Good morning,

We build transport equipment to order, about twenty sets of this kind a year, each for one plant. We need a battery rail transfer cart and the floor turntable that takes it round a right-angled corner between two tracks.

The cart carries one round load of 16 t, 600 to 800 mm in diameter. The load rests on two bands, each 300 mm wide, with centres 2,765 mm apart. Its underside must travel at least 1.3 m above the floor. Each set gets a 125% static load test. The tracks are level, of 24 kg/m rail with 51 mm heads, at 1,435 mm gauge.

The cart should run at 15 to 25 m/min, drive for two hours on a charge and recharge overnight from a 230 V, 16 A socket. The loaded table should make its quarter turn within 40 s; there is 380 V at the wall. If its drive fails, the loaded table must still be turned by hand. The cart must never drive towards a missing rail, and the table must never turn under a cart that is half on it.

The halls are dry but dusty. People and hand pallet trucks, with up to 1 t on a wheel, cross the table, so no step there may exceed 10 mm. The pit floor may lie at most 500 mm below the shop floor. Low guard posts stand 2.1 m from the corner's centre, and the turning cart must pass inside them. The site crane lifts 8 t.

Our works does machining, welding and sheet work, assembly and painting. Foundries, forges, moulders, gear cutters, heat treaters, extruders and electronics houses supply us as needed.

Please send us a design that we can build.

Regards

**Design reasoning**

**What stands on the wheels**

The payload is 157 kN. I estimate the cart with its cradles at 6.3 t, or 62 kN. The battery needs a clear hatch in the deck, from 290 to 1,170 mm beyond the cart's middle, so I set the cradles at −1,130 and +1,635. Centred cradles would put the second base over the hatch's edge. The price is uneven wheel load. With axles at ±1,200, the idle axle takes 157 × 1,452/2,400 = 95 kN of payload and 31 kN of cart, so 63 kN a wheel against 55 kN if centred. I accept that.

The deck is 3,600 × 2,200 mm. Parked 40 mm off centre, a plain rectangle would swing its corners at √(1,840² + 1,100²) = 2,144 mm and hit the guard posts. Notches of 195 × 395 mm bring the sweep down to 1,987 mm, even at the 50 mm offset at which turning is still allowed.

**Holding a round load high**

Each cradle has two posts, 570 mm apart between centres, with tops sloped at 47°. Each pad carries 39.25 kN vertically, so it feels 39.25/cos 47° = 58 kN square to its face and 42 kN pushing the post outward. The post is a 220 × 140 × 10 box. With an 800 mm load, the contact is about 500 mm above the gussets: 21 kN·m on 307 cm³ is 68 MPa, and 86 MPa under the 20 t test.

The cap bridges the hollow post. Without help from the end walls, a 16 mm plate over 176 mm sees 58,000 × 176/4 ÷ 9,390 = 272 MPa. S235 would yield, so the caps are S355. At 16 mm that would leave a factor of only 1.3 where 1.5 is usual, so they are 20 mm thick: 174 MPa. Acetal pads 12 mm thick protect the load.

**Frame and wheels**

Two box girders run the length of the cart, with 20 mm webs, a 350 × 20 bottom flange between the wheels and the 16 mm deck as their top. The overhung cradle puts 78.5 × 0.435 = 34 kN·m across both at the idle axle. Over the wheels only 360 mm of web is left, yet the webs alone see about 20 MPa. Eight 200 mm channels cross between the girders, and stringers hold up the deck, where I allow 1 t set down anywhere.

I consider overhung wheels. At 100 mm from its bearing, 63 kN would put 6.3 kN·m, or 125 MPa, on an 80 mm journal at every turn. With the wheel between two bearings in a slot of the girder, the journal sees about 44 MPa. So each 400 mm wheel has a short axle and two 22216 bearings in cast angle boxes. The boxes bolt to pads that are faced before welding, and 2 mm shims, exchanged for 1 or 3, take out weld distortion. There is no suspension; the cart relies on level track.

**Driving**

At 1.5% rolling resistance, 22.3 t needs 3.3 kN. A 2.2 kW, 1,500 rpm motor gives 14 N·m; through 90:1 at 85%, on a 200 mm radius, that is 5.35 kN. The rest accelerates the cart at 0.09 m/s². Speed is 1,500/90 × 1.257 = 21 m/min. One reducer turns both driven axles through a cross shaft and two gear couplings, so the three shafts need not line up exactly. The motor brake, at 23 N·m, gives 10.4 kN at the rail and stops the loaded cart from full speed in about 0.13 m, plus its reaction time.

Twenty-four cells give 48 V and 180 Ah. At 55 A and 80% discharge they last 2.6 h, and 25 A puts that back in about six hours, plus the final top-up. A trailing cable would cross both the pallet trucks' path and the turning table.

**A table that does not dip**

A central slewing ring is compact. But the driven axle rolls on first, and its 93 kN then stands 1.39 m from the centre: 129 kN·m of tilt, with the rail end on a cantilever. I put eight 180 mm rollers at 1,510 mm radius instead, directly under the rail lines in both working positions. A taper roller bearing at the centre only locates the disc and takes a share of the weight. Between positions a wheel can stand halfway along a 1.49 m gap between rollers, so rim, top plate and roller track are welded into one deep section.

Turning 25.3 t at 1% resistance needs 248 × 0.01 × 1.51 = 3.7 kN·m. A driven rim roller carrying 31 kN, with oil on its tread, passes only 31 × 0.05 × 1.51 = 2.3 kN·m. So a 20-tooth pinion drives a 200-tooth, module 6 ring. With 1.5 kW and 180:1 ahead of it, the table gets 12.2 kN·m and 4.7°/s. The pinion goes in through a flush hatch, where the backlash is also set.

**Not driving into a gap**

Two switches per track, 90 mm apart, see one 96 mm flag. Both respond only within 3 mm of true, which is also about 3 mm sideways at the rail ends. The wheel flanges have 10 mm of play to each rail, and the rail ends are bevelled 6 × 80 mm.

On the cart, three inductive switches pass 15 mm above a striker on the disc. They slow the cart 350 mm before centre, stop it at 50, and trip finally 30 past. A radio link lets the cart drive only when the table reports itself lined up, and, outside service mode, the table turn only when the cart reports itself centred. If the link fails, both stand still.

If the slow-down fails, the cart needs about 100 mm past centre to stop, and some 40 mm further its flanges would reach the kerb. So two buffers rise from the floor opposite each track, in line with the girders' inner webs, and meet the cart's nose 96 mm past centre. At their height the turning cart sweeps 1,975 mm, and they stay 10 mm outside that. The loaded cart brings 22.3 × 0.35²/2 = 1.4 kJ, and a drive still pushing at its peak adds 0.4 kJ. Each buffer takes 0.9 kJ in 40 mm, which ends 7 mm short of the kerb. Its force rises to about 45 kN, 385 mm above the floor: 17.3 kN·m on the gusset's 209 cm³ is 83 MPa. The feet stand as deep as the bed, and the plant must cast them in up to the floor. There the back plate presses on the concrete with about 9 MPa. But the pair's 1.8 kJ leaves no margin, and the spinning armature, 14 kg and 110 mm across, brings about 0.2 kJ more. Buffers that take more within the same 40 mm must replace them, and these stresses be worked out again for their force.

**Making twenty sets**

At this number nearly everything structural is laser-cut plate, sawn section and weld, with no press tools. Surfaces that must run true are milled after welding: the roller race, and the hub plate's seats for pivot and ring gear, cut in one set-up. Wheels and bearing boxes repeat four and eight times a set, which justifies sand-casting patterns. Shafts are turned C45. The ring and pinion are hobbed and hardened. Motors, reducers, brakes, bearings, couplings and switchgear are bought. The table's wall cabinet is a separate job.

**Cables, assembly and service**

Cables leave the control box through glands, cross the girder in welded ducts and lie in two troughs under the deck. The box sits under the deck's edge, so its stop button does not stick out. No cable crosses to the disc.

The pit bed is levelled and grouted first, then rollers, pivot and gear motor go in. The disc is lowered on and bolted to the pivot through its centre opening. The cart's frame is welded up from its girders, with the deck last; wheelsets, drive, electrics and cradles follow. With its leads, couplings and four foot bolts undone, the travel drive comes down as one unit. In service mode the empty table turns the hatch to each roller.

**Check against the request**

- 16 t: met by calculation at the cradles, girder webs and axles. Not shown yet are the disc, with 63 kN halfway between two rollers where its rim is notched for the rail, and the 12 mm wheel brackets, which hold the bearing boxes beside the webs. Both have to be worked out, for 20 t too. The 20 t test is still to be done; the caps then reach 218 MPa of their 345, where 16 mm ones would reach 340 of 355.
- Load underside: met, 1.46 m or more above the rails.
- Gauge and rail: met, 1,435 mm and 24 kg/m with 51 mm heads.
- Speed: met, 21 m/min.
- Two hours' driving: met by calculation, 2.6 h. Overnight charging: met, about six hours plus the top-up, at 7 A from the 16 A socket.
- Quarter turn: met by calculation, about 29 s including 8 s of creep.
- Turning by hand: met, but slow. It takes 450 turns at 3 to 3.5 N·m, from a covered trench that the plant must build between the first track's rails.
- Interlocks: missed in service mode, where the table can turn under a half-entered cart; a detector at each track's joint must block that too. A light beam across the track, 1.86 to 1.93 m from the table's centre, would see such a cart and miss a centred one; its stands, leads and circuit have to be worked out with the cabinet. The buffers, which must hold the cart if its slow-down fails, have no margin and must give way to stronger ones. The rest is to be tested, together with the table's wall cabinet, which holds their other half.
- Step of 10 mm: met at rails, kerb and hatches, where no step exceeds 5 mm. Missed at the striker, which stands 40 mm above the disc. An unbroken row of magnets as long as the striker, set flush in the disc, with magnetic switches on the cart, must replace it; their range over 55 mm, out of a steel plate, is to be tested. The 50 mm flangeway beside each rail also stays open, so crossing it on small pallet truck rollers is to be tested. Loose bars must fill it where trucks cross, and the cart be let in only when they are back in their rack. The bars' section and the rack's switches have to be worked out.
- 1 t on a pallet truck wheel: met by calculation. The worst place is the free edge of the 25 mm top plate beside the drive hatch: 10 kN in the middle of 675 mm, carried by a strip 200 mm wide, is 81 MPa.
- Pit: met. The bed's underside lies 445 mm below the floor, which leaves 55 mm for grout.
- Guard posts: met, with 113 mm to spare. None may stand over the buffers' feet, 550 to 750 mm either side of the centre line opposite each track; whether one does now is for the buyer to say.
- 8 t crane: met on the estimate of 6.3 t; the cart is to be weighed. The whole set is about 10.8 t.
- Dust: the bearings are sealed and the control box has a gasket. Motors, brakes and charger have no protection class in the model; one that suits the dust must be fixed before they are ordered.

One weak spot remains: travel speed is open loop, so stopping positions must be set on site.

The model that follows doesn't have the detectors, the magnets with their switches, the loose bars with their rack, or the stronger buffers yet, and all four hold up its release, as do the missing sums for disc and wheel brackets.

design.py (build123d, millimetres) builds the pieces and their assembly, and ends with product, the parts list, where each made piece names the folder of its shop programs. Its other words: bodies: what moves as one, the first standing still; joins: how the copies of a body hold; joints: a tree, each at 0 in the pose drawn; couples: gears, screws, belts and cables; cables: drawn only; order: each copy with the way it comes from, and how far; show: about six seconds of the product at work; stands: false if it is held, hung or bolted down; mounted: what a wall, door or bench holds; carries: the load of its use; yearly: how many are made in a year; spec: the ratings, loads, sizes and flows of such a product; drives: what moves each axis; tools: tool points with their payload. Part 1 of 5:

FILE: design.py
"""Battery rail transfer cart, 16 t, with twin cradles, on a floor turntable.

z = 0 is the floor of the pit; the rail heads lie PIT above it, and the workshop floor PROUD below them. Heights in the size lists count from the rail head.
"""
import math

from build123d import *


# ---------------------------------------------------------------- track and pose
GAUGE = 1435
RAIL_H, RAIL_HEAD, RAIL_FOOT, RAIL_WEB = 107, 51, 92, 11  # 24 kg/m light rail, GB/T 11264
RAIL_Y = (GAUGE + RAIL_HEAD) / 2
RAIL_END, RAIL_GAP = 4400, 6  # the first length of each track takes the whole cart; the plant's own rails go on from there
RAIL_FLARE = (6, 80)  # at the table's joints the gauge side of each head is bevelled, to lead the flanges in
PROUD = 5  # of the rail heads over disc, kerb and floor, so that the treads touch nothing else
TRACKS = (0, -90)
PIT = 450
OFF_CENTRE = 235

# ---------------------------------------------------------------- cart frame
DECK_L, DECK_W, DECK_TOP, DECK_T, LIP = 3600, 2200, 700, 16, 4
NOTCH_L, NOSE_W = 195, 1410
UNDER = DECK_TOP - DECK_T
BEAM_H, BEAM_W, BEAM_T = 200, 75, 9
BEAM_Z = UNDER - BEAM_H
SKIN_T, RIB_T, WEB_T, FLANGE_T = 12, 16, 20, 20
END_X = DECK_L / 2 - LIP - SKIN_T  # inner face of the end plates
CORNER_X = END_X - NOTCH_L  # inner face of the corner plates
SKIRT_Y, NOSE_Y = DECK_W / 2 - LIP, NOSE_W / 2 - LIP
END_FOOT_Z, END_FOOT_Y, END_ARCH_Z, END_ARCH_Y = 300, 585, 476, 435
CORNER_FOOT_Z, CORNER_FOOT_Y = 310, 965
AXLE_X, WHEEL_Y, WHEEL_R = 1200, 730, 200
GIRDER_W, GIRDER_FOOT_W, GIRDER_Z = 180, 350, 164
WEB_IN, WEB_OUT, FOOT_OUT = WHEEL_Y - GIRDER_W / 2, WHEEL_Y + GIRDER_W / 2, WHEEL_Y + GIRDER_FOOT_W / 2
WEB_Y = (GIRDER_W - WEB_T) / 2
SHIM_T = 2  # it is changed for a thicker or thinner one, to bring bearing boxes and reducer into line, and each roller up to the faced track
SEAT, PAD_T, PAD_STOCK, BRACKET_T, BRACKET_R, BRACKET_W, CLEARANCE = 100, 10, 2, 12, 20, 110, 50
BRACKET_OFF = SEAT + SHIM_T + PAD_T + BRACKET_T  # from the axle to the bracket's outer faces
BRACKET_X, BRACKET_Z = AXLE_X - BRACKET_OFF, WHEEL_R + BRACKET_OFF
BRACKET_Y = (GIRDER_FOOT_W - BRACKET_W) / 2
WHEEL_SLOT_X = 960
EAR, EAR_T, SEAT_BOLTS, SEAT_PAD_L, SEAT_PAD_W = 150, 45, (80, 125), 220, 76
KEEL_L, KEEL_FLAT, KEEL_TOE, SHELF_Z = 250, 80, 20, 202
DEEP_RIB_X, WHEEL_RIB_X, MID_RIB_X, RIB_TIP = 885, (1180, 1430), 300, 30
LIFT_HOLE, LIFT_AT = 36, (965, 400)
DUCT_D, DUCT_T, DUCT_L, DUCT_Z, DUCT_X = 76, 4, 200, 560, (-690, 0)
RUN_L, RUN_W, RUN_LIP, RUN_T, RUN_TOP = 2700, 170, 30, 3, BEAM_Z - 36  # the trough that the cables lie in; it ends beyond the couplings
LANES = (535, 550, 561, 571, 579)  # of the cables in it, from the cart's middle
STRAP_Y, STRAP_SPAN, STRAP_W, STRAP_T, STRAP_SLOT, STRAP_RISE = 557, 60, 7.6, 1.6, (4, 10), 11  # the cable ties
DROP_Y = 505  # where the travel switches' lead leaves the trough through a gland
STRAP_X = [290 * (k - 4.5) for k in range(10)]
BAY = 370
BAY_X = [-1010 + k * (BAY + BEAM_W) for k in range(3)]
BEAMS = [(-1250, 1), (BAY_X[0], -1), *[(x + BAY, 1) for x in BAY_X], (1210, -1), (1515, 1), (1755, -1)]  # back, and the way the flanges point
STRINGER_Y = (-450, -270, 0, 270, 450)
BAR_L, BAR_W, BAR_T = 1120, 70, 25
HATCH_X, HATCH_L, HATCH_W, HATCH_GAP = 730, 880, 940, 4  # the gap vents the battery
M20_HOLE, M16_HOLE, M10_HOLE, M8_HOLE, M5_HOLE = 22, 18, 11, 9, 5.5
WELD_ROOM = 10  # kept free for the 8 mm fillets between the girders' webs and flanges
FACING_STOCK = 3  # on the table's roller track, which is milled after welding

# ---------------------------------------------------------------- travel limits: three switches under the near girder, and their striker on the disc
STRIKER_X, STRIKER_Y, STRIKER_L, STRIKER_W, STRIKER_H, STRIKER_RAMP = -770, -600, 540, 60, 40, 45
STRIKER_TRIP = STRIKER_X + (STRIKER_L - STRIKER_H / math.tan(math.radians(STRIKER_RAMP))) / 2  # half way up the ramp that the switches meet
TRIPS = (350, 50, -30)  # how far the cart is short of the table's centre at slow-down, stop and final limit
PARKED = 40  # where it comes to rest from creep speed
LIMIT_X = [STRIKER_TRIP - trip for trip in TRIPS]
LIMIT_W, LIMIT_H, LIMIT_SCREWS, LIMIT_THREAD, LIMIT_SHIFT = 40, 55, (28, 46), 13, 15  # screws count from the face; each switch can be shifted so far either way
HANGER_T, HANGER_Z, HANGER_END, HANGER_WINDOW = 5, CLEARANCE + 16, 55, 50
SPLITTER_AT, SPLITTER_SIZE, SPLITTER_SCREWS = (LIMIT_X[1] - 100, 112), (100, 40, 50), (120, 0)

# ---------------------------------------------------------------- cradles
CRADLE_X = (-1130, 1635)
BASE_L, BASE_W, BASE_T, BASE_SHORT = 610, 1190, 16, 150
CRADLE_BOLT_X, CRADLE_BOLT_Y = 245, (130, 510)
POST_L, POST_W, POST_T, POST_Y, POST_H, SLOPE = 220, 140, 10, 285, 870, 47
CAP_W, CAP_T, CUSHION_T, CUSHION_SCREWS = 205, 20, 12, (140, 120)  # the cap bridges the hollow post under a line load of 58 kN
GUSSET_H, GUSSET_TOP, GUSSET_TOE, END_GUSSET_L, SIDE_GUSSET_L = 420, 52, 75, 180, 235
TIE_H, TIE_W, TIE_T, TIE_Z = 100, 48, 6, (176, 387)
TIE_L = 2 * POST_Y - POST_W
NEAR_BOLTS = [(x, s * y) for x in (-CRADLE_BOLT_X, 0, CRADLE_BOLT_X) for y in CRADLE_BOLT_Y for s in (-1, 1) if x or y == CRADLE_BOLT_Y[1]]
FAR_BOLTS = [(x, s * y) for x in (-CRADLE_BOLT_X, 0) for y in CRADLE_BOLT_Y for s in (-1, 1)]
DECK_BOLTS = [(cx + x, y) for cx, bolts in zip(CRADLE_X, (NEAR_BOLTS, FAR_BOLTS)) for x, y in bolts]

# ---------------------------------------------------------------- wheelsets; lengths count outward from the girder's middle
FLANGE_R, FLANGE_BACK, FLANGE_FACE, RIM_FACE, RIM_R = 220, -45, -20, 55, 172
FLANK, ROOT_R, TIP_R, BACK_BEVEL = 70, 5, 8, 5  # the flange's working face, in degrees to the axle; it has 10 of play to each rail
HUB_R, HUB_HALF, WHEEL_WEB, WHEEL_DRAFT = 80, 60, (-22, 16), 5
CLAMP_HOLE, WHEEL_CLAMP_PCD, BOX_CLAMPS = 6.6, 250, ((-102.5, 78), (-115, 25))  # holes to screw the castings to the mill's table
WHEEL_SEAT, COLLAR_D, JOURNAL, STUB_D = 90, 100, 80, 70
WHEEL_PRESS, HUB_PRESS, BEARING_PRESS, RING_PRESS, RING_PLAY = 0.09, 0.04, 0.02, 0.05, 0.04
WHEEL_KEY, HUB_KEY, REDUCER_KEY, PINION_KEY = (25, 14, 100, 9), (20, 12, 80, 7.5), (20, 12, 140, 7.5), (18, 11, 56, 7)  # DIN 6885: width, height, length, depth in the shaft
AXLE_BEARING = (JOURNAL, 140, 33)  # 22216
AXLE_SEAL, STUB_SEAL = (COLLAR_D, 120, 12), (90, 110, 12)
BOX_AT, BOX_W, BOX_SHOULDER, BOX_THROAT, BOX_CORNER, BOX_DRAFT = 85, 75, 22, 112, 30, 1.5
BOX_BOLT_AT = BRACKET_Y - BOX_AT
BEARING_AT = BOX_AT + BOX_SHOULDER
BEARING_END = BEARING_AT + AXLE_BEARING[2]
NIPPLE_AT = BOX_SHOULDER + AXLE_BEARING[2] / 2
NIPPLE_R = SEAT - (NIPPLE_AT - 4) * math.tan(math.radians(BOX_DRAFT))
COVER_D, COVER_T, COVER_PCD, COVER_RECESS, COVER_CROWN = 194, 12, 168, 124, 8
SPIGOT_L = BOX_AT + BOX_W - BEARING_END - 0.2
END_PLATE_D, END_PLATE_T, END_GAP = 94, 10, 0.5  # the gap keeps a sleeve off the shaft's next shoulder
SLEEVE_L, COUPLING_L, COUPLING_HUB, COUPLING_GAP = 40, 100, 100, 6
COUPLING_D, COUPLING_T, COUPLING_PCD, BARREL_D, BARREL_L = 200, 18, 170, 140, 88
STUB_END = BEARING_END + SLEEVE_L + COUPLING_L
SHAFT_HALF, SHAFT_D, REDUCER_BORE, REDUCER_L = WHEEL_Y - STUB_END - COUPLING_GAP, 85, 75, 170
REDUCER_Y = SHAFT_HALF - COUPLING_L - SLEEVE_L - REDUCER_L / 2
HUB_KEY_AT = 52  # from the shaft's end

# ---------------------------------------------------------------- travel drive; x and y count from the axle, along the cart and up
REDUCER_W, REDUCER_WALL, REDUCER_R, INPUT_AT = 140, 12, 135, (-350, 70)
REDUCER_OUTLINE = [(REDUCER_R, -80), (REDUCER_R, 80), (80, REDUCER_R), (-458, 180), (-458, -35), (-80, -REDUCER_R), (80, -REDUCER_R)]
STAGES = [(4, 145, (6, 56)), (4.5, 115, (-30, 2)), (5, math.hypot(*INPUT_AT) - 260, (-56, -34))]  # from the output: ratio, centre distance, faces
BELL_AT, MOTOR_FLANGE, MOTOR_FLANGE_T, MOTOR_PCD, MOTOR_HOLE, MOTOR_SPIGOT = 90, 250, 14, 215, 14.5, 180  # IEC 100 B5 flange
MOTOR_D, MOTOR_L, MOTOR_SHAFT, MOTOR_SHAFT_L, TAIL_D = 180, 300, 28, 60, 25
MOUNT_L, MOUNT_W, MOUNT_T = 340, 290, 25  # the reducer's seat
FOOT_AT, FOOT_BOLTS, REDUCER_FOOT_T = 20, (200, 220), 20
NAMEPLATE_AT, NAMEPLATE_L, NAMEPLATE_ANGLE, NAMEPLATE_ARC = 150, 55, 168, 32
BRAKE_D, BRAKE_L, BRAKE_PCD, BRAKE_DISC, BRAKE_PLATE, BRAKE_GAP, BRAKE_HUB = 148, 55, 132, 10, 8, 0.3, 42
YOKE_AT, YOKE_W, YOKE_T, YOKE_PIN, LEVER_D, LEVER_EYE = 28, 14, 3.5, 8, 10, 175  # the brakes' hand release

# ---------------------------------------------------------------- battery
CELL_L, CELL_W, CELL_H, CELL_POLE, POLE_H, CELL_ROWS, CELL_COLUMNS, CELL_GAP = 198, 65, 340, 50, 25, 3, 8, 1
TRAY_L, TRAY_H, TRAY_T, TRAY_R = 2 * (WEB_IN - WELD_ROOM - 5), 180, 6, 8
TRAY_W = CELL_COLUMNS * (CELL_W + CELL_GAP) + 2 * (TRAY_T + TRAY_R)
TRAY_STOP_Y = CELL_ROWS * (CELL_L + CELL_GAP) / 2
TRAY_Z = GIRDER_Z + TRAY_T
CHARGER_Y, CHARGER_SIZE, CHARGER_SCREWS = 395, (280, 130, 110), (310, 90)
TRAY_FUSES = {"Battery fuse": (-130, -420), "Charger fuse": (-130, -350)}
INLET_AT, INLET_SIZE, INLET_SCREWS, EARTH_AT = (0, 320), (76, 100, 60), (0, 120), (-130, 320)  # mains for the charger, on the far girder

# ---------------------------------------------------------------- control box and fittings; in the box x runs along the cart, y up, z out of the girder
CBOX_X, CBOX_W, CBOX_H, CBOX_D = -325, 470, 304, 210
CBOX_Z = GIRDER_Z + WELD_ROOM + CBOX_H / 2
SHEET_T, SHEET_R, CBOX_LIP, CBOX_EAR, CBOX_BOLT, DOOR_D, DOOR_GAP = 2, 2, 16, 36, (255, 135), 17, 1
GASKET_W, GASKET_H, GASKET_TAPER = 12, 22, 12  # the shut door squeezes it to 16
DOOR_FACE = CBOX_D + DOOR_GAP + DOOR_D
METER_AT, STOP_AT, KEY_AT, LOCK_AT = (-115, -24), (10, -24), (57, -24), (0, -109)
METER_HOLE, BUTTON_HOLE, LOCK_HOLE, LOCK_FLAT, GLAND_HOLE = 52.5, 22.5, 19.2, 16.2, 20.4
LEFT_GLANDS = [(-68 + 46 * k, 112) for k in range(4)]  # y, z
RIGHT_GLANDS = [(-40, 60), (-40, 110), (-95, 60), (-95, 110), (-40, 160), (-95, 160)]
CONVERTER_AT, CONVERTER_SIZE, CONVERTER_SCREWS = (-52, 150), (80, 40, 32), (100, 0)  # it is screwed to the left wall, which cools it
AERIAL_AT, AERIAL_D, AERIAL_L, AERIAL_HOLE = (-114, 135), 10, 90, 10.5  # on the right wall
ISOLATOR_AT = (70, 120)
HINGE_D, HINGE_L, HINGE_PIN, HINGE_Y, HINGE_AT = 10, 50, 6, 90, (CBOX_W / 2 + 4.6, CBOX_D - 1)  # it lies in the seam between wall and door
WRAP_D, CLIP_W, CLIP_T, CLIP_FOOT = 12, 10, 1, 20  # the door's two leads hang in one spiral wrap, between a clip on the right wall and one on the door
CLIP_Y, WALL_CLIP_Z, DOOR_CLIP_X, LOOP_Y = 10, 185, 150, -125
PANEL_W, PANEL_H, PANEL_T, FOOT_T = 440, 280, 6, 5
PANEL_Z = SHEET_T + PANEL_T
GEAR = {  # switchgear on the panel: place, size, screw pitch
    "Motor controller": ((-95, 50), (150, 140, 70), (170, 110)),
    "Main contactor": ((48, 85), (50, 56, 85), (0, 76)),
    "Fuse holder": ((135, 100), (80, 34, 40), (100, 0)),
    "Control fuse": ((135, 50), (64, 24, 40), (80, 0)),
    "Radio receiver": ((-70, -90), (70, 60, 30), (88, 0)),
}
BOARD_AT, BOARD_L, BOARD_W, BOARD_T, BOARD_HOLES, STANDOFF_H = (95, -75), 150, 90, 1.6, (140, 80), 10
BOARD_PLUGS = {"J1": (-54, -36), "J2": (48, -36), "J3": (-20, -36), "J4": (48, 36), "J5": (-36, 36), "J6": (-54, 36), "J7": (-14, 36), "J8": (14, 36), "J9": (16, -36)}
BIN_X, BIN_W, BIN_D, BIN_FOOT, BIN_KNEE, BIN_TOP, BIN_BACK, BIN_BOLT = 560, 390, 104, GIRDER_Z + WELD_ROOM, 245, 352, 430, (150, 412)
BIN_NOTCH, BIN_NOTCH_AT, PENDANT_L, PENDANT_W, PENDANT_H = 22, 54, 420, 64, 56
PLATE_W, PLATE_H, PLATE_T, PLATE_X, PLATE_Z = 195, 145, 1, (-700, 130), 282
BEACON_Y, BEACON_D, BEACON_BASE, BEACON_LENS, BEACON_PCD, BEACON_PLATE, BEACON_PLATE_T = 430, 104, 60, 100, 122, 150, 6
BEACON_X = END_X - BEACON_PLATE / 2

# ---------------------------------------------------------------- turntable disc
DISC_R, TOP_T, DISC_DEPTH, DISC_WEB_T, DISC_RIM_T = 1575, 25, 190, 15, 12
DISC_WEB_H = DISC_DEPTH - PROUD - TOP_T
ROLLER_R = 1510
DISC_RIM_R = ROLLER_R - DISC_RIM_T / 2  # inside; the rim stands right over the rollers
GROOVE_Y, SIDE_Y, TROUGH_Y = 668, 771, (665, 812)
CROSS_WEB_X, HUB_WEB_Y = (230, 575, 1265), 230  # each side of the middle
MANHOLE_W, LID_GAP = 490, 2  # the hatch over the drive spans the outer cell; in service mode the empty table turns it to each roller and switch
TRACK_R, TRACK_T, RACE_W = (ROLLER_R - 65, ROLLER_R + 60), 25, 90
DISC_EYES = (2400, 1220)  # four M20 threads, to lift the disc off its pivot
HUB_PLATE_R, HUB_PLATE_T, HUB_STEP, HUB_RECESS, LID_D, LEDGE_D, LEDGE_T = 590, 25, 5, 240, 380, (340, 430), 10
HUB_VENT_PCD, PILOT_PLAY, SPIGOT_PLAY = 700, 0.05, 0.3
MODULE, RING_TEETH, PINION_TEETH, BACKLASH, RING_W, RING_BORE, RING_PCD, PINION_W, PINION_BORE = 6, 200, 20, 0.4, 60, 1040, 1110, 65, 60
RING_ROUGH_BORE, REGISTER_H, TOOTH_CHAMFER = 1034, 6, 3
RING_Z = -DISC_DEPTH - HUB_PLATE_T - RING_W
PINION_AT, DRIVE_ANGLE = MODULE * (RING_TEETH + PINION_TEETH) / 2, 0
FLAG_ANGLE, FLAG_R, FLAG_T = 100, 1340, 10

# ---------------------------------------------------------------- pit
KERB_R, KERB_LEG, KERB_T = DISC_R + 10, 56, 6
KERB_ARCS = {"Track kerb": 48, "Corner kerb": 31.4, "Long kerb": 105.7}  # degrees
BED_T, BED_CENTRE_R, BED_R, SPOKE_W, ANCHOR_HOLE = 20, 320, (1400, 1720), 320, 26
BED_Z = BED_T - PIT
STANCHIONS = (-18, 18, -72, -108, -36, -54, 36, 82, 128, 142, 188, 234)
RAIL_POST, RAIL_POST_T, RAIL_POST_X, SLEEPER_L, SLEEPER_W = 80, 6, (1480, 2400, 3320, 4240), 1700, 160
ROLLER_D, ROLLER_W, ROLLER_BEARING, ROLLER_GAP = 180, 80, (50, 90, 28), 20  # 22210 in its sealed, wider form
ROLLER_PRESS, PIN_PLAY = 0.03, 0.02  # the turning outer rings are pressed in; the standing inner rings slide
ROLLER_ANGLE = math.degrees(math.asin(RAIL_Y / ROLLER_R))  # under the rail ends, at both tracks
ROLLER_Z = FACING_STOCK - DISC_DEPTH - TRACK_T - ROLLER_D / 2
PIN_L, PIN_COLLAR, PIN_FLATS, PIN_SPAN = 120, 60, 36, 86
STAND_L, STAND_W, STAND_T, STAND_BOLTS, CHEEK_T, CHEEK_FOOT, CHEEK_TOP, CHEEK_RISE = 270, 150, 15, (90, 220), 15, 170, 80, 25
PIVOT_BEARING, PIVOT_SEAL, PIVOT_BEARING_Z = (100, 180, 37), (150, 180, 15), -350  # 30220
PIVOT_SEAT_D, PIVOT_SEAT_H, PIVOT_FOOT_D, PIVOT_FOOT_T, PIVOT_FOOT_PCD, PIVOT_THROAT = 215, 145, 290, 18, 254, 164
PIVOT_HEAD_D, PIVOT_HEAD_T, PIVOT_PCD, PIVOT_PILOT, PIVOT_PILOT_L, PIVOT_SHOULDER = 225, 25, 186, 80, 15, (124, 6)
PIVOT_TOP = -DISC_DEPTH - HUB_PLATE_T - PIVOT_BEARING_Z  # from the bearing's seat to the hub plate
TURN_RATIO, GEARBOX_H, GEARBOX_BOLTS, GEARBOX_FOOT_T, GEARBOX_NOSE, TURN_MOTOR_Z, TURN_MOTOR_D, TURN_MOTOR_L = 180, 140, (200, 260), 18, 220, 92, 174, 230
GEARBOX_FOOT_AT = 70  # all four bolts lie outside the ring gear, under the hatch
GEARBOX_ANCHORS = (330, 240)  # four cast-in hooks hold the spoke down round the gearbox's foot, and keep the pinion square to the ring
PINION_Z = RING_Z + RING_W - PINION_W
SENSOR_R, SENSOR_PITCH, SENSOR_D, SENSOR_L, SENSOR_GAP, SENSOR_SHIFT = 1370, 90, 18, 65, 5, 6  # each switch can be shifted so far either way
LINED_UP = 3  # the flag covers both switches of a track only within so much of true, either way
FLAG_W = SENSOR_PITCH + 2 * LINED_UP
SENSOR_STAND_R, SENSOR_STAND_H, SENSOR_STAND_L, SENSOR_STAND_W, SENSOR_STAND_T = 1430, 175, 85, 140, 5
SERVICE_R, SERVICE_T, SERVICE_EDGE = 1680, 10, 40  # the stand at the trench's mouth, outside the kerb, from which the table is wound by hand
CRANK_HEX, CRANK_HOLE, HANDLE_D, HANDLE_THREAD = 17, 26, 12, 25  # the hexagon on the motor's tail takes a 17 socket on a 600 extension
BUFFER_AT, BUFFER_D, BUFFER_L, BUFFER_H, BUFFER_STUD = 1892, 98, 80, 385, 18  # its face from the table's centre, and its axis above the floor
BUFFER_FOOT, BUFFER_ANCHORS, BUFFER_BACK_W, BUFFER_GUSSET_L = (400, 200), (320, 150), 120, 280
BUFFER_ROOT, BUFFER_TOP = BED_Z + PROUD, 440  # from the floor; the foot lies as deep as the bed, and is cast in
JUNCTION_ANGLE, JUNCTION_R, JUNCTION_SIZE, JUNCTION_SCREWS, JUNCTION_EARTH = 77, 1500, (120, 200, 90), (0, 224), (0, -180)

UP = (Align.CENTER, Align.CENTER, Align.MIN)
DOWN = (Align.CENTER, Align.CENTER, Align.MAX)
SIDES = (-1, 1)


# ================================================================ ways of building that many pieces share
def polar(r, angle):
    return r * math.cos(math.radians(angle)), r * math.sin(math.radians(angle))


def circle_of(pcd, count, start=0):
    return [polar(pcd / 2, start + 360 * k / count) for k in range(count)]


def grid_of(dx, dy):
    return sorted({(sx * dx / 2 + 0.0, sy * dy / 2 + 0.0) for sx in SIDES for sy in SIDES})


def mirrored(half):
    """A whole outline from its right half."""
    return [*half, *[(-x, y) for x, y in reversed(half)]]


def oblong(length, width):
    return mirrored([(length / 2, -width / 2), (length / 2, width / 2)])


def anticlockwise(points):
    area = sum(a[0] * b[1] - a[1] * b[0] for a, b in zip(points, [*points[1:], points[0]]))
    return points if area > 0 else points[::-1]


def plate(outline, t, holes=()):
    """A flat piece, with z = 0 in the middle of its thickness. holes: (diameter, places)."""
    with BuildPart() as part:
        with BuildSketch():
            Polygon(*anticlockwise(outline), align=None)
            for d, places in holes:
                with Locations(*places):
                    Circle(d / 2, mode=Mode.SUBTRACT)
        extrude(amount=t / 2, both=True)
    return part.part


def round_plate(d, t, holes=()):
    with BuildPart() as part:
        Cylinder(d / 2, t)
        for hole, places in holes:
            with Locations(*places):
                Hole(hole / 2)
    return part.part


def quadrant(radii, t, holes=()):
    with BuildPart() as part:
        with BuildSketch():
            Circle(radii[1])
            Circle(radii[0], mode=Mode.SUBTRACT)
            Rectangle(2 * radii[1], 2 * radii[1], align=Align.MIN, mode=Mode.INTERSECT)
            for d, places in holes:
                with Locations(*places):
                    Circle(d / 2, mode=Mode.SUBTRACT)
        extrude(amount=t / 2, both=True)
    return part.part


def channel(length, height, width, t):
    """Along x, its back on z = 0."""
    with BuildPart() as part:
        Box(length, height, width, align=UP)
        with Locations((0, 0, t)):
            Box(length, height - 2 * t, width, align=UP, mode=Mode.SUBTRACT)
    return part.part


def strip(path, t, r, width):
    """Bent sheet. path: the corners of its outer face in x and z, turning left; the bends run along y."""
    ways = [(Vector(b) - Vector(a)).normalized() for a, b in zip(path, path[1:])]
    normals = [Vector(-w.Y, w.X) for w in ways]
    inner = [Vector(p) + (a + b) * (t / (1 + a.dot(b))) for p, a, b in zip(path, [normals[0], *normals], [*normals, normals[-1]])]
    with BuildPart() as part:
        with BuildSketch(Plane.XZ):
            with BuildLine():
                FilletPolyline(*path, radius=r + t)
                FilletPolyline(*inner, radius=r)
                Line(path[0], inner[0])
                Line(path[-1], inner[-1])
            make_face()
        extrude(amount=width / 2, both=True)
    return part.part


def turned(profile):
    """A round piece about z. profile: its corners in turn, as (diameter, z) or (diameter, z, chamfer)."""
    with BuildPart() as part:
        with BuildSketch(Plane.XZ):
            Polygon(*anticlockwise([(d / 2, z) for d, z in chamfered(profile)]), align=None)
        revolve(axis=Axis.Z)
    return part.part


def chamfered(profile):
    points = []
    for before, corner, after in zip([profile[-1], *profile], profile, [*profile[1:], profile[0]]):
        here = Vector(corner[0] / 2, corner[1])
        cut = [here + (Vector(p[0] / 2, p[1]) - here).normalized() * corner[2] for p in (before, after)] if len(corner) > 2 else [here]
        points += [(round(2 * p.X, 4), round(p.Y, 4)) for p in cut]
    return points


def bush(bore, d, length, edge=1):
    return [(bore, 0, edge), (d, 0, edge), (d, length, edge), (bore, length, edge)]


PITCH = {3: 0.5, 5: 0.8, 6: 1, 8: 1.25, 10: 1.5, 12: 1.75, 16: 2, 20: 2.5}


def tapped(d, depth):
    """The room of a blind tapped hole, from z = 0 down: the thread, and three pitches of drilled hole."""
    core, floor = d - PITCH[d], -depth - 3 * PITCH[d]
    return turned([(0, 0), (d, 0), (d, -depth), (core, -depth), (core, floor), (0, floor - 0.3 * core)])


def shaft_keyway(key, d, z):
    """The room of a closed keyway on the +x side of a shaft along z."""
    with BuildPart() as room:
        with BuildSketch(Plane.YZ.offset(d / 2 - key[3])):
            with Locations((0, z)):
                SlotOverall(key[2], key[0], rotation=90)
        extrude(amount=key[1])
    return room.part


def keyway_top(key, d):
    return d / 2 - key[3] + key[1] + 0.4


def hub_keyway(key, d):
    with BuildPart() as room:
        Box(keyway_top(key, d), key[0], 1000, align=(Align.MIN, Align.CENTER, Align.CENTER))
    return room.part


def spur_teeth(teeth):
    """Involute outline at 20 degrees, with a tooth on +x. The roots are what the hob's rounded tips leave."""
    pitch, slope, step = MODULE * teeth / 2, math.radians(20), 360 / teeth
    base, tip, nose = pitch * math.cos(slope), pitch + MODULE, 0.2 * MODULE
    deep = 1.25 * MODULE - nose
    land = (math.pi * MODULE + BACKLASH) / 4 - deep * math.tan(slope) - nose / math.cos(slope)

    def on_flank(r):
        a = math.acos(base / r)
        return r, math.degrees((math.pi * MODULE - BACKLASH) / 4 / pitch + math.tan(slope) - slope - math.tan(a) + a)

    def on_root(roll):
        touch = Vector(0, pitch) + Vector(roll, -deep) * (1 + nose / math.hypot(roll, deep))
        return touch.length, step / 2 - math.degrees(math.atan2(touch.X, touch.Y) - (roll - land) / pitch)

    root = [on_root(f * deep / math.tan(slope)) for f in (0, 0.12, 0.3, 0.6, 1)]
    flank = [root[-1], *[on_flank(root[-1][0] + (tip - root[-1][0]) * f) for f in (0.1, 0.3, 0.6, 1)]]
    edges = []
    for mid in (k * step for k in range(teeth)):
        edges += [Edge.make_spline([Vector(polar(r, mid + s * a)) for r, a in root + flank[1:]]) for s in SIDES]
        edges.append(Edge.make_three_point_arc(*[polar(tip, mid + s * flank[-1][1]) for s in (-1, 0, 1)]))
        edges.append(Edge.make_three_point_arc(*[polar(root[0][0], mid + a) for a in (root[0][1], step / 2, step - root[0][1])]))
    return Face(Wire(edges))


# ================================================================ cart frame
def make_deck_plate():
    corner = [(DECK_L / 2, NOSE_W / 2), (DECK_L / 2 - NOTCH_L, NOSE_W / 2), (DECK_L / 2 - NOTCH_L, DECK_W / 2)]
    with BuildPart() as deck:
        with BuildSketch() as outline:
            Polygon(*mirrored([*[(x, -y) for x, y in reversed(corner)], *corner]), align=None)
            with Locations((HATCH_X, 0)):
                Rectangle(HATCH_L, HATCH_W, mode=Mode.SUBTRACT)
            fillet(outline.vertices(), 6)
            with Locations(*DECK_BOLTS):
                Circle(M20_HOLE / 2, mode=Mode.SUBTRACT)
        extrude(amount=DECK_T / 2, both=True)
    return deck.part


def make_hatch():
    with BuildPart() as hatch:
        with BuildSketch():
            RectangleRounded(HATCH_L - 2 * HATCH_GAP, HATCH_W - 2 * HATCH_GAP, 6)
        extrude(amount=DECK_T / 2, both=True)
        Hole(10 / 2)  # M10 for the lifting eye
    return hatch.part


def girder_web(half_length, holes=()):
    outline = mirrored([(BRACKET_X, GIRDER_Z), (BRACKET_X, BRACKET_Z), (half_length, BRACKET_Z), (half_length, UNDER)])
    return plate(outline, WEB_T, [(DUCT_D + 0.4, [(x, DUCT_Z) for x in DUCT_X]), *holes])


def make_inner_web():
    return girder_web(END_X)


def make_outer_web():
    """It carries the mains inlet and its earth screw, on M5 threads"""
    return girder_web(CORNER_X, [(5, [EARTH_AT, *[(INLET_AT[0] + x, INLET_AT[1] + y) for x, y in grid_of(*INLET_SCREWS)]])])


def make_box_side_web():
    """The outer web that carries the control box and the pendant bin, on M8 threads."""
    box = [(CBOX_X + x, CBOX_Z + y) for x, y in grid_of(2 * CBOX_BOLT[0], 2 * CBOX_BOLT[1])]
    return girder_web(CORNER_X, [(8, box + [(BIN_X + s * BIN_BOLT[0], BIN_BOLT[1]) for s in SIDES])])


def make_girder_flange():
    slot = GIRDER_FOOT_W / 2 - BRACKET_W
    corner = [(WHEEL_SLOT_X, slot), (BRACKET_X, slot), (BRACKET_X, GIRDER_FOOT_W / 2)]
    return plate(mirrored([*[(x, -y) for x, y in reversed(corner)], *corner]), FLANGE_T)


def make_diaphragm():
    half, snipe = GIRDER_W / 2 - WEB_T, 20
    return plate(mirrored([(half - snipe, GIRDER_Z), (half, GIRDER_Z + snipe), (half, UNDER - snipe), (half - snipe, UNDER)]), RIB_T)


WHEEL_BRACKET_PATH = [(0, BRACKET_Z - CLEARANCE), (0, 0), (CORNER_X - BRACKET_X, 0)]


def make_wheel_bracket():
    with BuildPart() as bracket:
        add(strip(WHEEL_BRACKET_PATH, BRACKET_T, BRACKET_R, BRACKET_W))
        for at in SEAT_BOLTS:
            with Locations(Pos(BRACKET_OFF + at, 0, 0), Pos(0, 0, BRACKET_OFF + at) * Rot(0, 90, 0)):
                Cylinder(M20_HOLE / 2, BRACKET_T, align=UP, mode=Mode.SUBTRACT)
    return bracket.part


SEAT_OUTLINE = [(EAR - SEAT_PAD_L / 2 + x, y) for x, y in oblong(SEAT_PAD_L, SEAT_PAD_W)]


def make_seat_pad():
    """It is faced before welding. A jig holds all sixteen in line and square while they are welded on; the brackets are then drilled through them."""
    return plate(SEAT_OUTLINE, PAD_T, [(M20_HOLE, [(at, 0) for at in SEAT_BOLTS])])


def make_seat_shim():
    """It takes out what the welds have drawn, 1 either way, and slides out past the slackened bolts"""
    with BuildPart() as shim:
        add(plate(SEAT_OUTLINE, SHIM_T))
        with BuildSketch():
            with Locations(*[(at, -SEAT_PAD_W / 2) for at in SEAT_BOLTS]):
                SlotCenterToCenter(SEAT_PAD_W, M20_HOLE, rotation=90)
        extrude(amount=SHIM_T, both=True, mode=Mode.SUBTRACT)
    return shim.part


def make_keel_gusset():
    top = GIRDER_Z - FLANGE_T
    return plate([(0, top), (0, CLEARANCE), (KEEL_FLAT, CLEARANCE), (KEEL_L, top - KEEL_TOE), (KEEL_L, top)], WEB_T)


SHELF_L = BRACKET_X - DEEP_RIB_X - RIB_T / 2


def make_shelf():
    return plate(oblong(SHELF_L, FOOT_OUT - WEB_OUT), SKIN_T)


def outrigger(foot_z, holes=()):
    tips = SKIRT_Y - BEAM_W
    return plate([(WEB_OUT, foot_z), (FOOT_OUT, foot_z), (SKIRT_Y - RIB_TIP, BEAM_Z), (tips, BEAM_Z), (tips, UNDER), (WEB_OUT, UNDER)], RIB_T, holes)


def make_deep_outrigger():
    return outrigger(GIRDER_Z, [(LIFT_HOLE, [LIFT_AT])])


def make_wheel_outrigger():
    return outrigger(BRACKET_Z)


def make_middle_outrigger():
    return plate([(WEB_OUT, BEAM_Z), (SKIRT_Y - BEAM_W, BEAM_Z), (SKIRT_Y - BEAM_W, UNDER), (WEB_OUT, UNDER)], RIB_T)


def make_skirt():
    return channel(2 * CORNER_X, BEAM_H, BEAM_W, BEAM_T)


def make_cross_beam():
    return channel(2 * WEB_IN, BEAM_H, BEAM_W, BEAM_T)


def make_stringer():
    bar, gap, deep = CRADLE_X[0] + CRADLE_BOLT_X - BAY_X[0], BAR_W / 2 + 10, BAR_T + 10
    return plate([(0, BEAM_Z), (BAY, BEAM_Z), (BAY, UNDER), (bar + gap, UNDER), (bar + gap, UNDER - deep), (bar - gap, UNDER - deep), (bar - gap, UNDER), (0, UNDER)], RIB_T)


def make_bolt_bar():
    return plate(oblong(BAR_W, BAR_L), BAR_T, [(20, [(0, s * y) for y in CRADLE_BOLT_Y for s in SIDES])])


def make_corner_plate():
    return plate([(WEB_IN + WEB_T, CORNER_FOOT_Z), (CORNER_FOOT_Y, CORNER_FOOT_Z), (SKIRT_Y, BEAM_Z), (SKIRT_Y, UNDER), (WEB_IN + WEB_T, UNDER)], SKIN_T)


def make_notch_plate():
    return plate([(CORNER_X + SKIN_T, END_FOOT_Z), (END_X, END_FOOT_Z), (END_X, UNDER), (CORNER_X + SKIN_T, UNDER)], SKIN_T)


def make_end_plate():
    return plate(mirrored([(END_ARCH_Y, END_ARCH_Z), (END_FOOT_Y, END_FOOT_Z), (NOSE_Y, END_FOOT_Z), (NOSE_Y, UNDER)]), SKIN_T)


def make_cable_duct():
    with BuildPart() as duct:
        Cylinder(DUCT_D / 2, DUCT_L)
        Hole(DUCT_D / 2 - DUCT_T)
    return duct.part


RUN_Y = WEB_IN - RUN_W
DROP_AT = (DROP_Y - RUN_Y, SPLITTER_AT[0])


def make_cable_shelf():
    """Its lip stands up, and each cable tie has a pair of slots"""
    with BuildPart() as shelf:
        add(strip([(0, RUN_LIP), (0, 0), (RUN_W, 0)], RUN_T, RUN_T + 1, RUN_L))
        with BuildSketch():
            with Locations(*[(STRAP_Y - RUN_Y + s * STRAP_SPAN / 2, x) for x in STRAP_X for s in SIDES]):
                RectangleRounded(*STRAP_SLOT, 1)
            with Locations(DROP_AT):
                Circle(GLAND_HOLE / 2)
        extrude(amount=RUN_T, mode=Mode.SUBTRACT)
    return shelf.part


MOUNT_X = BEAMS[1][0] - MOUNT_L / 2
MOUNT_BOLTS = [(FOOT_AT - AXLE_X - MOUNT_X + x, y) for x, y in grid_of(*FOOT_BOLTS)]


def make_reducer_seat():  # it lies under the first two cross beams
    return plate(oblong(MOUNT_L, MOUNT_W), MOUNT_T, [(16, MOUNT_BOLTS)])


def make_reducer_shim():
    return plate(oblong(FOOT_BOLTS[0] + 50, FOOT_BOLTS[1] + 50), SHIM_T, [(M16_HOLE, grid_of(*FOOT_BOLTS))])


def make_switch_hanger():
    """x runs along the cart, y is the height above the rail. The switches are set in its slots, and their leads pass its windows"""
    left, right, top, sill = LIMIT_X[0] - HANGER_END, LIMIT_X[-1] + HANGER_END, GIRDER_Z - FLANGE_T, CLEARANCE + LIMIT_H + 3
    threads = [(SPLITTER_AT[0] + x, SPLITTER_AT[1] + y) for x, y in grid_of(*SPLITTER_SCREWS)]
    with BuildPart() as hanger:
        add(plate([(left, HANGER_Z), (right, HANGER_Z), (right, top), (left, top)], HANGER_T, [(5, threads)]))
        with BuildSketch():
            with Locations(*[(x, top) for x in LIMIT_X]):
                RectangleRounded(HANGER_WINDOW, 2 * (top - sill), HANGER_T)
            with Locations(*[(x, CLEARANCE + at) for x in LIMIT_X for at in LIMIT_SCREWS]):
                SlotCenterToCenter(2 * LIMIT_SHIFT, M5_HOLE)
        extrude(amount=HANGER_T, both=True, mode=Mode.SUBTRACT)
    return hanger.part


def make_beacon_plate():
    return plate(oblong(BEACON_PLATE, BEACON_PLATE), BEACON_PLATE_T, [(5, circle_of(BEACON_PCD, 3))])


TRAY_PATH = [(-TRAY_W / 2, TRAY_H), (-TRAY_W / 2, 0), (TRAY_W / 2, 0), (TRAY_W / 2, TRAY_H)]
TRAY_SCREWS = [(x + dx, y + dy) for (x, y), pitch in [((0, CHARGER_Y), CHARGER_SCREWS), *[(at, GEAR["Fuse holder"][2]) for at in TRAY_FUSES.values()]] for dx, dy in grid_of(*pitch)]


def make_battery_tray():
    with BuildPart() as tray:
        add(strip(TRAY_PATH, TRAY_T, TRAY_R, TRAY_L))
        with Locations(*TRAY_SCREWS):
            Hole(5 / 2)
        with Locations(*grid_of(TRAY_W / 2, TRAY_STOP_Y)):
            Hole(20 / 2)  # drains
    return tray.part


def make_tray_stop():
    half, snipe = TRAY_W / 2 - TRAY_T, TRAY_R + 2
    return plate(mirrored([(half - snipe, 0), (half, snipe), (half, TRAY_H - TRAY_T)]), TRAY_T)


def make_rating_plate():
    with BuildPart() as label:
        with BuildSketch():
            RectangleRounded(PLATE_W, PLATE_H, 5)
        extrude(amount=PLATE_T / 2, both=True)
    return label.part


# ================================================================ cradles
def cradle_base(reach, bolts):
    outline = [(-BASE_L / 2, -BASE_W / 2), (reach, -BASE_W / 2), (reach, BASE_W / 2), (-BASE_L / 2, BASE_W / 2)]
    return plate(outline, BASE_T, [(M20_HOLE, bolts), (16, [(0, s * POST_Y) for s in SIDES])])  # the small holes vent the posts


def make_long_cradle_base():
    return cradle_base(BASE_L / 2, NEAR_BOLTS)


def make_short_cradle_base():
    return cradle_base(BASE_SHORT, FAR_BOLTS)


def make_post():
    with BuildPart() as post:
        with BuildSketch():
            Rectangle(POST_L, POST_W)
            Rectangle(POST_L - 2 * POST_T, POST_W - 2 * POST_T, mode=Mode.SUBTRACT)
        extrude(amount=POST_H + POST_W)
        split(bisect_by=Plane(Pos(0, 0, POST_H) * Rot(SLOPE, 0, 0)), keep=Keep.BOTTOM)
    return post.part


def make_post_cap():
    return plate(oblong(POST_L, CAP_W), CAP_T, [(8, grid_of(*CUSHION_SCREWS))])


CUSHION_SINK = 19


def make_pad():
    with BuildPart() as pad:
        Box(POST_L, CAP_W, CUSHION_T)
        with Locations(*[(x, y, CUSHION_T / 2) for x, y in grid_of(*CUSHION_SCREWS)]):
            CounterSinkHole(M8_HOLE / 2, CUSHION_SINK / 2, counter_sink_angle=90)
    return pad.part


def gusset(length):
    return plate([(0, 0), (length, 0), (length, GUSSET_TOE), (GUSSET_TOP, GUSSET_H), (0, GUSSET_H)], RIB_T)


def make_end_gusset():
    return gusset(END_GUSSET_L)


def make_side_gusset():
    return gusset(SIDE_GUSSET_L)


def make_tie():
    return channel(TIE_L, TIE_H, TIE_W, TIE_T)


# ================================================================ wheelsets
FLANK_TOP = FLANGE_FACE - (FLANGE_R - WHEEL_R) / math.tan(math.radians(FLANK))


def wheel_body(stock=0.0):
    """The wheel without its bore. stock: what the casting carries on the faces that are machined."""
    lean, (low, high), back, face = math.tan(math.radians(WHEEL_DRAFT)), WHEEL_WEB, FLANGE_BACK - stock, RIM_FACE + stock
    hub, tread, tip, cheek = HUB_HALF + stock, WHEEL_R + stock, FLANGE_R + stock, FLANGE_FACE + stock
    bevel = [(FLANGE_R - BACK_BEVEL - stock, back), (FLANGE_R + stock / 2, FLANGE_BACK + BACK_BEVEL + stock / 2)]  # it stays as cast
    if stock:
        flange, blends = [*bevel, (tip, low), (tip - (cheek - low) * lean, cheek), (tread + stock / 2, cheek)], {4: stock}
    else:
        flange, blends = [*bevel, (tip, FLANK_TOP), (tread, cheek)], {2: TIP_R, 3: ROOT_R}
    with BuildPart() as wheel:
        with BuildSketch(Plane.XZ) as section:
            Polygon((0, -hub), (HUB_R - stock * lean, -hub), (HUB_R + (HUB_HALF + low) * lean, low), (RIM_R + (FLANGE_BACK - low) * lean, low), (RIM_R + stock * lean, back), *flange,
                    (tread, face), (RIM_R + stock * lean, face), (RIM_R - (RIM_FACE - high) * lean, high), (HUB_R + (HUB_HALF - high) * lean, high), (HUB_R - stock * lean, hub), (0, hub), align=None)
            fillet([v for v in section.vertices() if round(v.Y) in WHEEL_WEB and v.X < RIM_R], 12)
            for corner, radius in blends.items():
                fillet(section.vertices().sort_by_distance(flange[corner])[0], radius)
        revolve(axis=Axis.Z)
    return wheel.part


def make_wheel():
    with BuildPart() as wheel:
        add(wheel_body())
        add(turned([(0, -HUB_HALF), (WHEEL_SEAT + 3, -HUB_HALF), (WHEEL_SEAT, 1.5 - HUB_HALF), (WHEEL_SEAT, HUB_HALF - 1.5), (WHEEL_SEAT + 3, HUB_HALF), (0, HUB_HALF)]), mode=Mode.SUBTRACT)
        add(hub_keyway(WHEEL_KEY, WHEEL_SEAT), mode=Mode.SUBTRACT)
        with PolarLocations(WHEEL_CLAMP_PCD / 2, 6):
            Hole(CLAMP_HOLE / 2)
    return wheel.part


JOURNAL_FIT, STUB_FIT, STUB_ROOT, END_THREAD = JOURNAL + BEARING_PRESS, STUB_D + HUB_PRESS, BEARING_END - END_GAP, 30
AXLE_MIDDLE = [(JOURNAL_FIT, -BEARING_AT), (COLLAR_D, -BEARING_AT, 2), (COLLAR_D, -HUB_HALF, 0.5), (WHEEL_SEAT + WHEEL_PRESS, -HUB_HALF), (WHEEL_SEAT + WHEEL_PRESS, HUB_HALF - END_GAP, 1.5),
               (JOURNAL_FIT, HUB_HALF - END_GAP), (JOURNAL_FIT, BEARING_END, 1), (0, BEARING_END)]
IDLE_AXLE = [(0, -BEARING_END), (JOURNAL_FIT, -BEARING_END, 1), *AXLE_MIDDLE]
DRIVEN_AXLE = [(0, -STUB_END), (STUB_FIT, -STUB_END, 1), (STUB_FIT, -STUB_ROOT), (JOURNAL_FIT, -STUB_ROOT, 1), *AXLE_MIDDLE]


def make_idle_axle():
    with BuildPart() as axle:
        add(turned(IDLE_AXLE))
        add(shaft_keyway(WHEEL_KEY, WHEEL_SEAT, 0), mode=Mode.SUBTRACT)
        with Locations(Pos(0, 0, BEARING_END), Pos(0, 0, -BEARING_END) * Rot(180, 0, 0)):
            add(tapped(16, END_THREAD), mode=Mode.SUBTRACT)
    return axle.part


def make_driven_axle():
    with BuildPart() as axle:
        add(turned(DRIVEN_AXLE))
        add(shaft_keyway(WHEEL_KEY, WHEEL_SEAT, 0), mode=Mode.SUBTRACT)
        add(shaft_keyway(HUB_KEY, STUB_D, HUB_KEY_AT - STUB_END), mode=Mode.SUBTRACT)
        with Locations((0, 0, BEARING_END)):
            add(tapped(16, END_THREAD), mode=Mode.SUBTRACT)
    return axle.part


WHEEL_SPACER = bush(JOURNAL + 0.2, COLLAR_D, BEARING_AT - HUB_HALF)
SEAL_SLEEVE = bush(STUB_D + 0.2, STUB_SEAL[0], SLEEVE_L)


def make_wheel_spacer():
    return turned(WHEEL_SPACER)


def make_seal_sleeve():
    return turned(SEAL_SLEEVE)


def make_axle_end_plate():  # it seats on the axle, flush with the bearing that it keeps on
    return round_plate(END_PLATE_D, END_PLATE_T, [(M16_HOLE, [(0, 0)])])


def bearing_box_body():
    """The angle box without its bores: two seats at right angles, and a round belly between their ears. The seats still carry their stock."""
    ear, seats = (-EAR, SEAT - EAR_T), SEAT + BOX_SEAT_STOCK
    reach = math.hypot(*ear)
    touch = polar(SEAT, math.degrees(math.atan2(ear[1], ear[0]) + math.acos(SEAT / reach)))
    with BuildPart() as box:
        with BuildSketch():
            with BuildLine():
                Polyline(touch[::-1], ear[::-1], (seats, -EAR), (seats, 2 * SEAT - BOX_CORNER - seats), (2 * SEAT - BOX_CORNER - seats, seats), (-EAR, seats), ear, touch)
                ThreePointArc(touch, polar(SEAT, 225), touch[::-1])
            make_face()
        extrude(amount=BOX_W, dir=(0, 0, 1), taper=BOX_DRAFT)
    return box.part


BOX_SEAT = AXLE_BEARING[1] + RING_PLAY
BOX_BORE = [(0, 0), (AXLE_SEAL[1] + 2, 0), (AXLE_SEAL[1], 1), (AXLE_SEAL[1], AXLE_SEAL[2] + 1), (BOX_THROAT, AXLE_SEAL[2] + 1), (BOX_THROAT, BOX_SHOULDER - 3), (COVER_RECESS, BOX_SHOULDER - 3), (COVER_RECESS, BOX_SHOULDER),
            (BOX_SEAT, BOX_SHOULDER), (BOX_SEAT, BOX_W - 1), (BOX_SEAT + 2, BOX_W), (0, BOX_W)]
BOX_SEAT_STOCK, SEAT_THREAD, COVER_THREAD = 5, 26, 18


def seat_bolts(reach):
    return [Pos(reach, -at, BOX_BOLT_AT) * Rot(0, 90, 0) for at in SEAT_BOLTS] + [Pos(-at, reach, BOX_BOLT_AT) * Rot(-90, 0, 0) for at in SEAT_BOLTS]


NIPPLE_PLACE = Rot(0, 0, 225) * Pos(NIPPLE_R, 0, NIPPLE_AT) * Rot(0, 90, 0)


def make_bearing_box():
    with BuildPart() as box:
        add(bearing_box_body())
        with Locations((SEAT, SEAT, 0)):
            Box(2 * EAR, 2 * EAR, BOX_W, align=(Align.MAX, Align.MAX, Align.MIN), mode=Mode.INTERSECT)
        add(turned(BOX_BORE), mode=Mode.SUBTRACT)
        with Locations(*seat_bolts(SEAT)):
            add(tapped(20, SEAT_THREAD), mode=Mode.SUBTRACT)
        with Locations(*[(x, y, BOX_W) for x, y in circle_of(COVER_PCD, 4)]):
            add(tapped(10, COVER_THREAD), mode=Mode.SUBTRACT)
        with Locations(*BOX_CLAMPS, *[p[::-1] for p in BOX_CLAMPS]):
            Hole(CLAMP_HOLE / 2)
        with Locations(NIPPLE_PLACE):
            Cylinder(6 / 2, 10, align=DOWN, mode=Mode.SUBTRACT)
            Cylinder(5 / 2, SEAT - JOURNAL / 2, align=DOWN, mode=Mode.SUBTRACT)  # grease way to the bearing's middle
    return box.part

COVER_OUTSIDE = [(COVER_RECESS, -SPIGOT_L, 0.5), (AXLE_BEARING[1] - 0.1, -SPIGOT_L, 1), (AXLE_BEARING[1] - 0.1, 0), (COVER_D, 0, 0.5), (COVER_D, COVER_T, 2)]
BLIND_COVER = [*COVER_OUTSIDE, (0, COVER_T), (0, COVER_T - COVER_CROWN), (COVER_RECESS, COVER_T - COVER_CROWN)]
SEAL_COVER = [*COVER_OUTSIDE, (STUB_SEAL[1], COVER_T, 1), (STUB_SEAL[1], -0.5), (STUB_SEAL[1] - 10, -0.5), (STUB_SEAL[1] - 10, -6), (COVER_RECESS, -6)]


def cover(profile):
    with BuildPart() as part:
        add(turned(profile))
        with PolarLocations(COVER_PCD / 2, 4):
            Hole(M10_HOLE / 2)
    return part.part


def make_blind_cover():
    return cover(BLIND_COVER)


def make_seal_cover():
    return cover(SEAL_COVER)


SHAFT_SHOULDERS = (COUPLING_L - SHAFT_HALF, REDUCER_Y - REDUCER_L / 2, REDUCER_Y + REDUCER_L / 2 - END_GAP)
CENTRE_HOLE = (10, 8.66)  # 60 degrees
CROSS_SHAFT = [(0, CENTRE_HOLE[1] - SHAFT_HALF), (CENTRE_HOLE[0], -SHAFT_HALF), (STUB_FIT, -SHAFT_HALF, 1), (STUB_FIT, SHAFT_SHOULDERS[0]), (SHAFT_D, SHAFT_SHOULDERS[0], 1), (SHAFT_D, SHAFT_SHOULDERS[1], 1),
               (REDUCER_BORE - 0.04, SHAFT_SHOULDERS[1]), (REDUCER_BORE - 0.04, SHAFT_SHOULDERS[2], 1), (STUB_FIT, SHAFT_SHOULDERS[2]), (STUB_FIT, SHAFT_HALF, 1), (CENTRE_HOLE[0], SHAFT_HALF), (0, SHAFT_HALF - CENTRE_HOLE[1])]
SHAFT_KEYS = [(HUB_KEY, STUB_D, HUB_KEY_AT - SHAFT_HALF), (HUB_KEY, STUB_D, SHAFT_HALF - HUB_KEY_AT), (REDUCER_KEY, REDUCER_BORE, REDUCER_Y)]


def make_cross_shaft():  # the reducer's bearings alone carry it, between two gear couplings
    with BuildPart() as shaft:
        add(turned(CROSS_SHAFT))
        for key, d, z in SHAFT_KEYS:
            add(shaft_keyway(key, d, z), mode=Mode.SUBTRACT)
    return shaft.part


# ================================================================ control box and pendant bin
SHELL_PATH = [(CBOX_LIP - CBOX_H / 2, CBOX_D), (-CBOX_H / 2, CBOX_D), (-CBOX_H / 2, 0), (CBOX_H / 2, 0), (CBOX_H / 2, CBOX_D), (CBOX_H / 2 - CBOX_LIP, CBOX_D)]
SHEET_BEND, LIP_L = SHEET_R + SHEET_T, CBOX_H - 2 * CBOX_LIP - 1
WALL_X = CBOX_W / 2 - SHEET_T


def make_box_shell():
    return strip(SHELL_PATH, SHEET_T, SHEET_R, 2 * WALL_X)


def edge_flange(height, width):
    """Sheet that comes along +x with its underside on z = 0, and is bent up from the origin."""
    with BuildPart() as flange:
        with BuildSketch(Plane.XZ):
            with Locations((0, SHEET_BEND)):
                Circle(SHEET_BEND)
                Circle(SHEET_R, mode=Mode.SUBTRACT)
                Rectangle(SHEET_BEND, SHEET_BEND, align=(Align.MIN, Align.MAX), mode=Mode.INTERSECT)
            with Locations((SHEET_R, SHEET_BEND)):
                Rectangle(SHEET_T, height - SHEET_BEND, align=Align.MIN)
        extrude(amount=width / 2, both=True)
    return flange.part


def box_wall(holes):
    """A side of the box, with the ear that is bolted to the girder and a lip for the door's gasket. holes: (diameter, depth in the box, y)."""
    with BuildPart() as wall:
        with BuildSketch():
            with Locations((CBOX_D, 0)):
                Rectangle(CBOX_D - SHEET_BEND, CBOX_H, align=(Align.MAX, Align.CENTER))
                Rectangle(2 * SHEET_BEND, LIP_L, mode=Mode.SUBTRACT)
                with GridLocations(0, LIP_L + SHEET_T, 1, 2):
                    Rectangle(2 * (SHEET_BEND + SHEET_T), SHEET_T, mode=Mode.SUBTRACT)  # reliefs beside the lip's bend
        extrude(amount=SHEET_T)
        add(Pos(SHEET_BEND, 0) * Rot(0, 0, 180) * edge_flange(CBOX_EAR, CBOX_H))
        add(Pos(CBOX_D - SHEET_BEND, 0, SHEET_T) * Rot(180, 0, 0) * edge_flange(CBOX_LIP, LIP_L))
        for d, x, y in holes:
            with Locations((x, y)):
                Hole(d / 2)
        with Locations(*[Pos(0, s * CBOX_BOLT[1], CBOX_BOLT[0] - WALL_X) * Rot(0, 90, 0) for s in SIDES]):
            Cylinder(M8_HOLE / 2, SHEET_T, align=UP, mode=Mode.SUBTRACT)
    return wall.part


def make_left_wall():
    return box_wall([*[(GLAND_HOLE, z, y) for y, z in LEFT_GLANDS], *[(M5_HOLE, CONVERTER_AT[1], CONVERTER_AT[0] + y) for y, _ in grid_of(*CONVERTER_SCREWS)]])


def make_right_wall():
    return box_wall([*[(GLAND_HOLE, z, -y) for y, z in RIGHT_GLANDS], (BUTTON_HOLE, ISOLATOR_AT[1], -ISOLATOR_AT[0]), (AERIAL_HOLE, AERIAL_AT[1], -AERIAL_AT[0])])


def door_path(size):
    return [(-size / 2, DOOR_D), (-size / 2, 0), (size / 2, 0), (size / 2, DOOR_D)]


def make_door():
    """Seen from inside: its front lies on z = 0."""
    bend = 2 * SHEET_BEND
    with BuildPart() as door:
        add(strip(door_path(CBOX_W), SHEET_T, SHEET_R, CBOX_H - bend))
        add(strip(door_path(CBOX_H), SHEET_T, SHEET_R, CBOX_W - bend), rotation=(0, 0, 90))
        with BuildSketch():
            with Locations((-LOCK_AT[0], LOCK_AT[1])):
                Circle(LOCK_HOLE / 2)
                Rectangle(LOCK_FLAT, LOCK_HOLE, mode=Mode.INTERSECT)
            for d, (x, y) in ((METER_HOLE, METER_AT), (BUTTON_HOLE, STOP_AT), (BUTTON_HOLE, KEY_AT)):
                with Locations((-x, y)):
                    Circle(d / 2)
        extrude(amount=SHEET_T, mode=Mode.SUBTRACT)
    return door.part


PANEL_SCREWS = [(x + dx, y + dy) for (x, y), _, pitch in GEAR.values() for dx, dy in grid_of(*pitch)]
BOARD_SCREWS = [(BOARD_AT[0] + x, BOARD_AT[1] + y) for x, y in grid_of(*BOARD_HOLES)]


def make_switchgear_panel():
    return plate(oblong(PANEL_W, PANEL_H), PANEL_T, [(5, PANEL_SCREWS), (3, BOARD_SCREWS)])


def make_relay_board():
    with BuildPart() as board:
        Box(BOARD_L, BOARD_W, BOARD_T, align=UP)
        with Locations(*grid_of(*BOARD_HOLES)):
            Hole(3.2 / 2)
    return board.part


BIN_CHEEK = BIN_D - SHEET_T
BIN_HEEL = 14
BIN_BACK_PATH = [(-BIN_W / 2, BIN_CHEEK), (-BIN_W / 2, 0), (BIN_W / 2, 0), (BIN_W / 2, BIN_CHEEK)]
BIN_SLANT = math.atan2(BIN_CHEEK - BIN_HEEL, BIN_KNEE - BIN_FOOT)
BIN_KNEE_OUT = SHEET_T * math.tan(BIN_SLANT / 2)
BIN_SLOPE_L = math.hypot(BIN_CHEEK - BIN_HEEL, BIN_KNEE - BIN_FOOT) + BIN_KNEE_OUT
BIN_FRONT_PATH = [polar(BIN_SLOPE_L, 180 - math.degrees(BIN_SLANT)), (0, 0), (BIN_TOP - BIN_KNEE + BIN_KNEE_OUT, 0)]
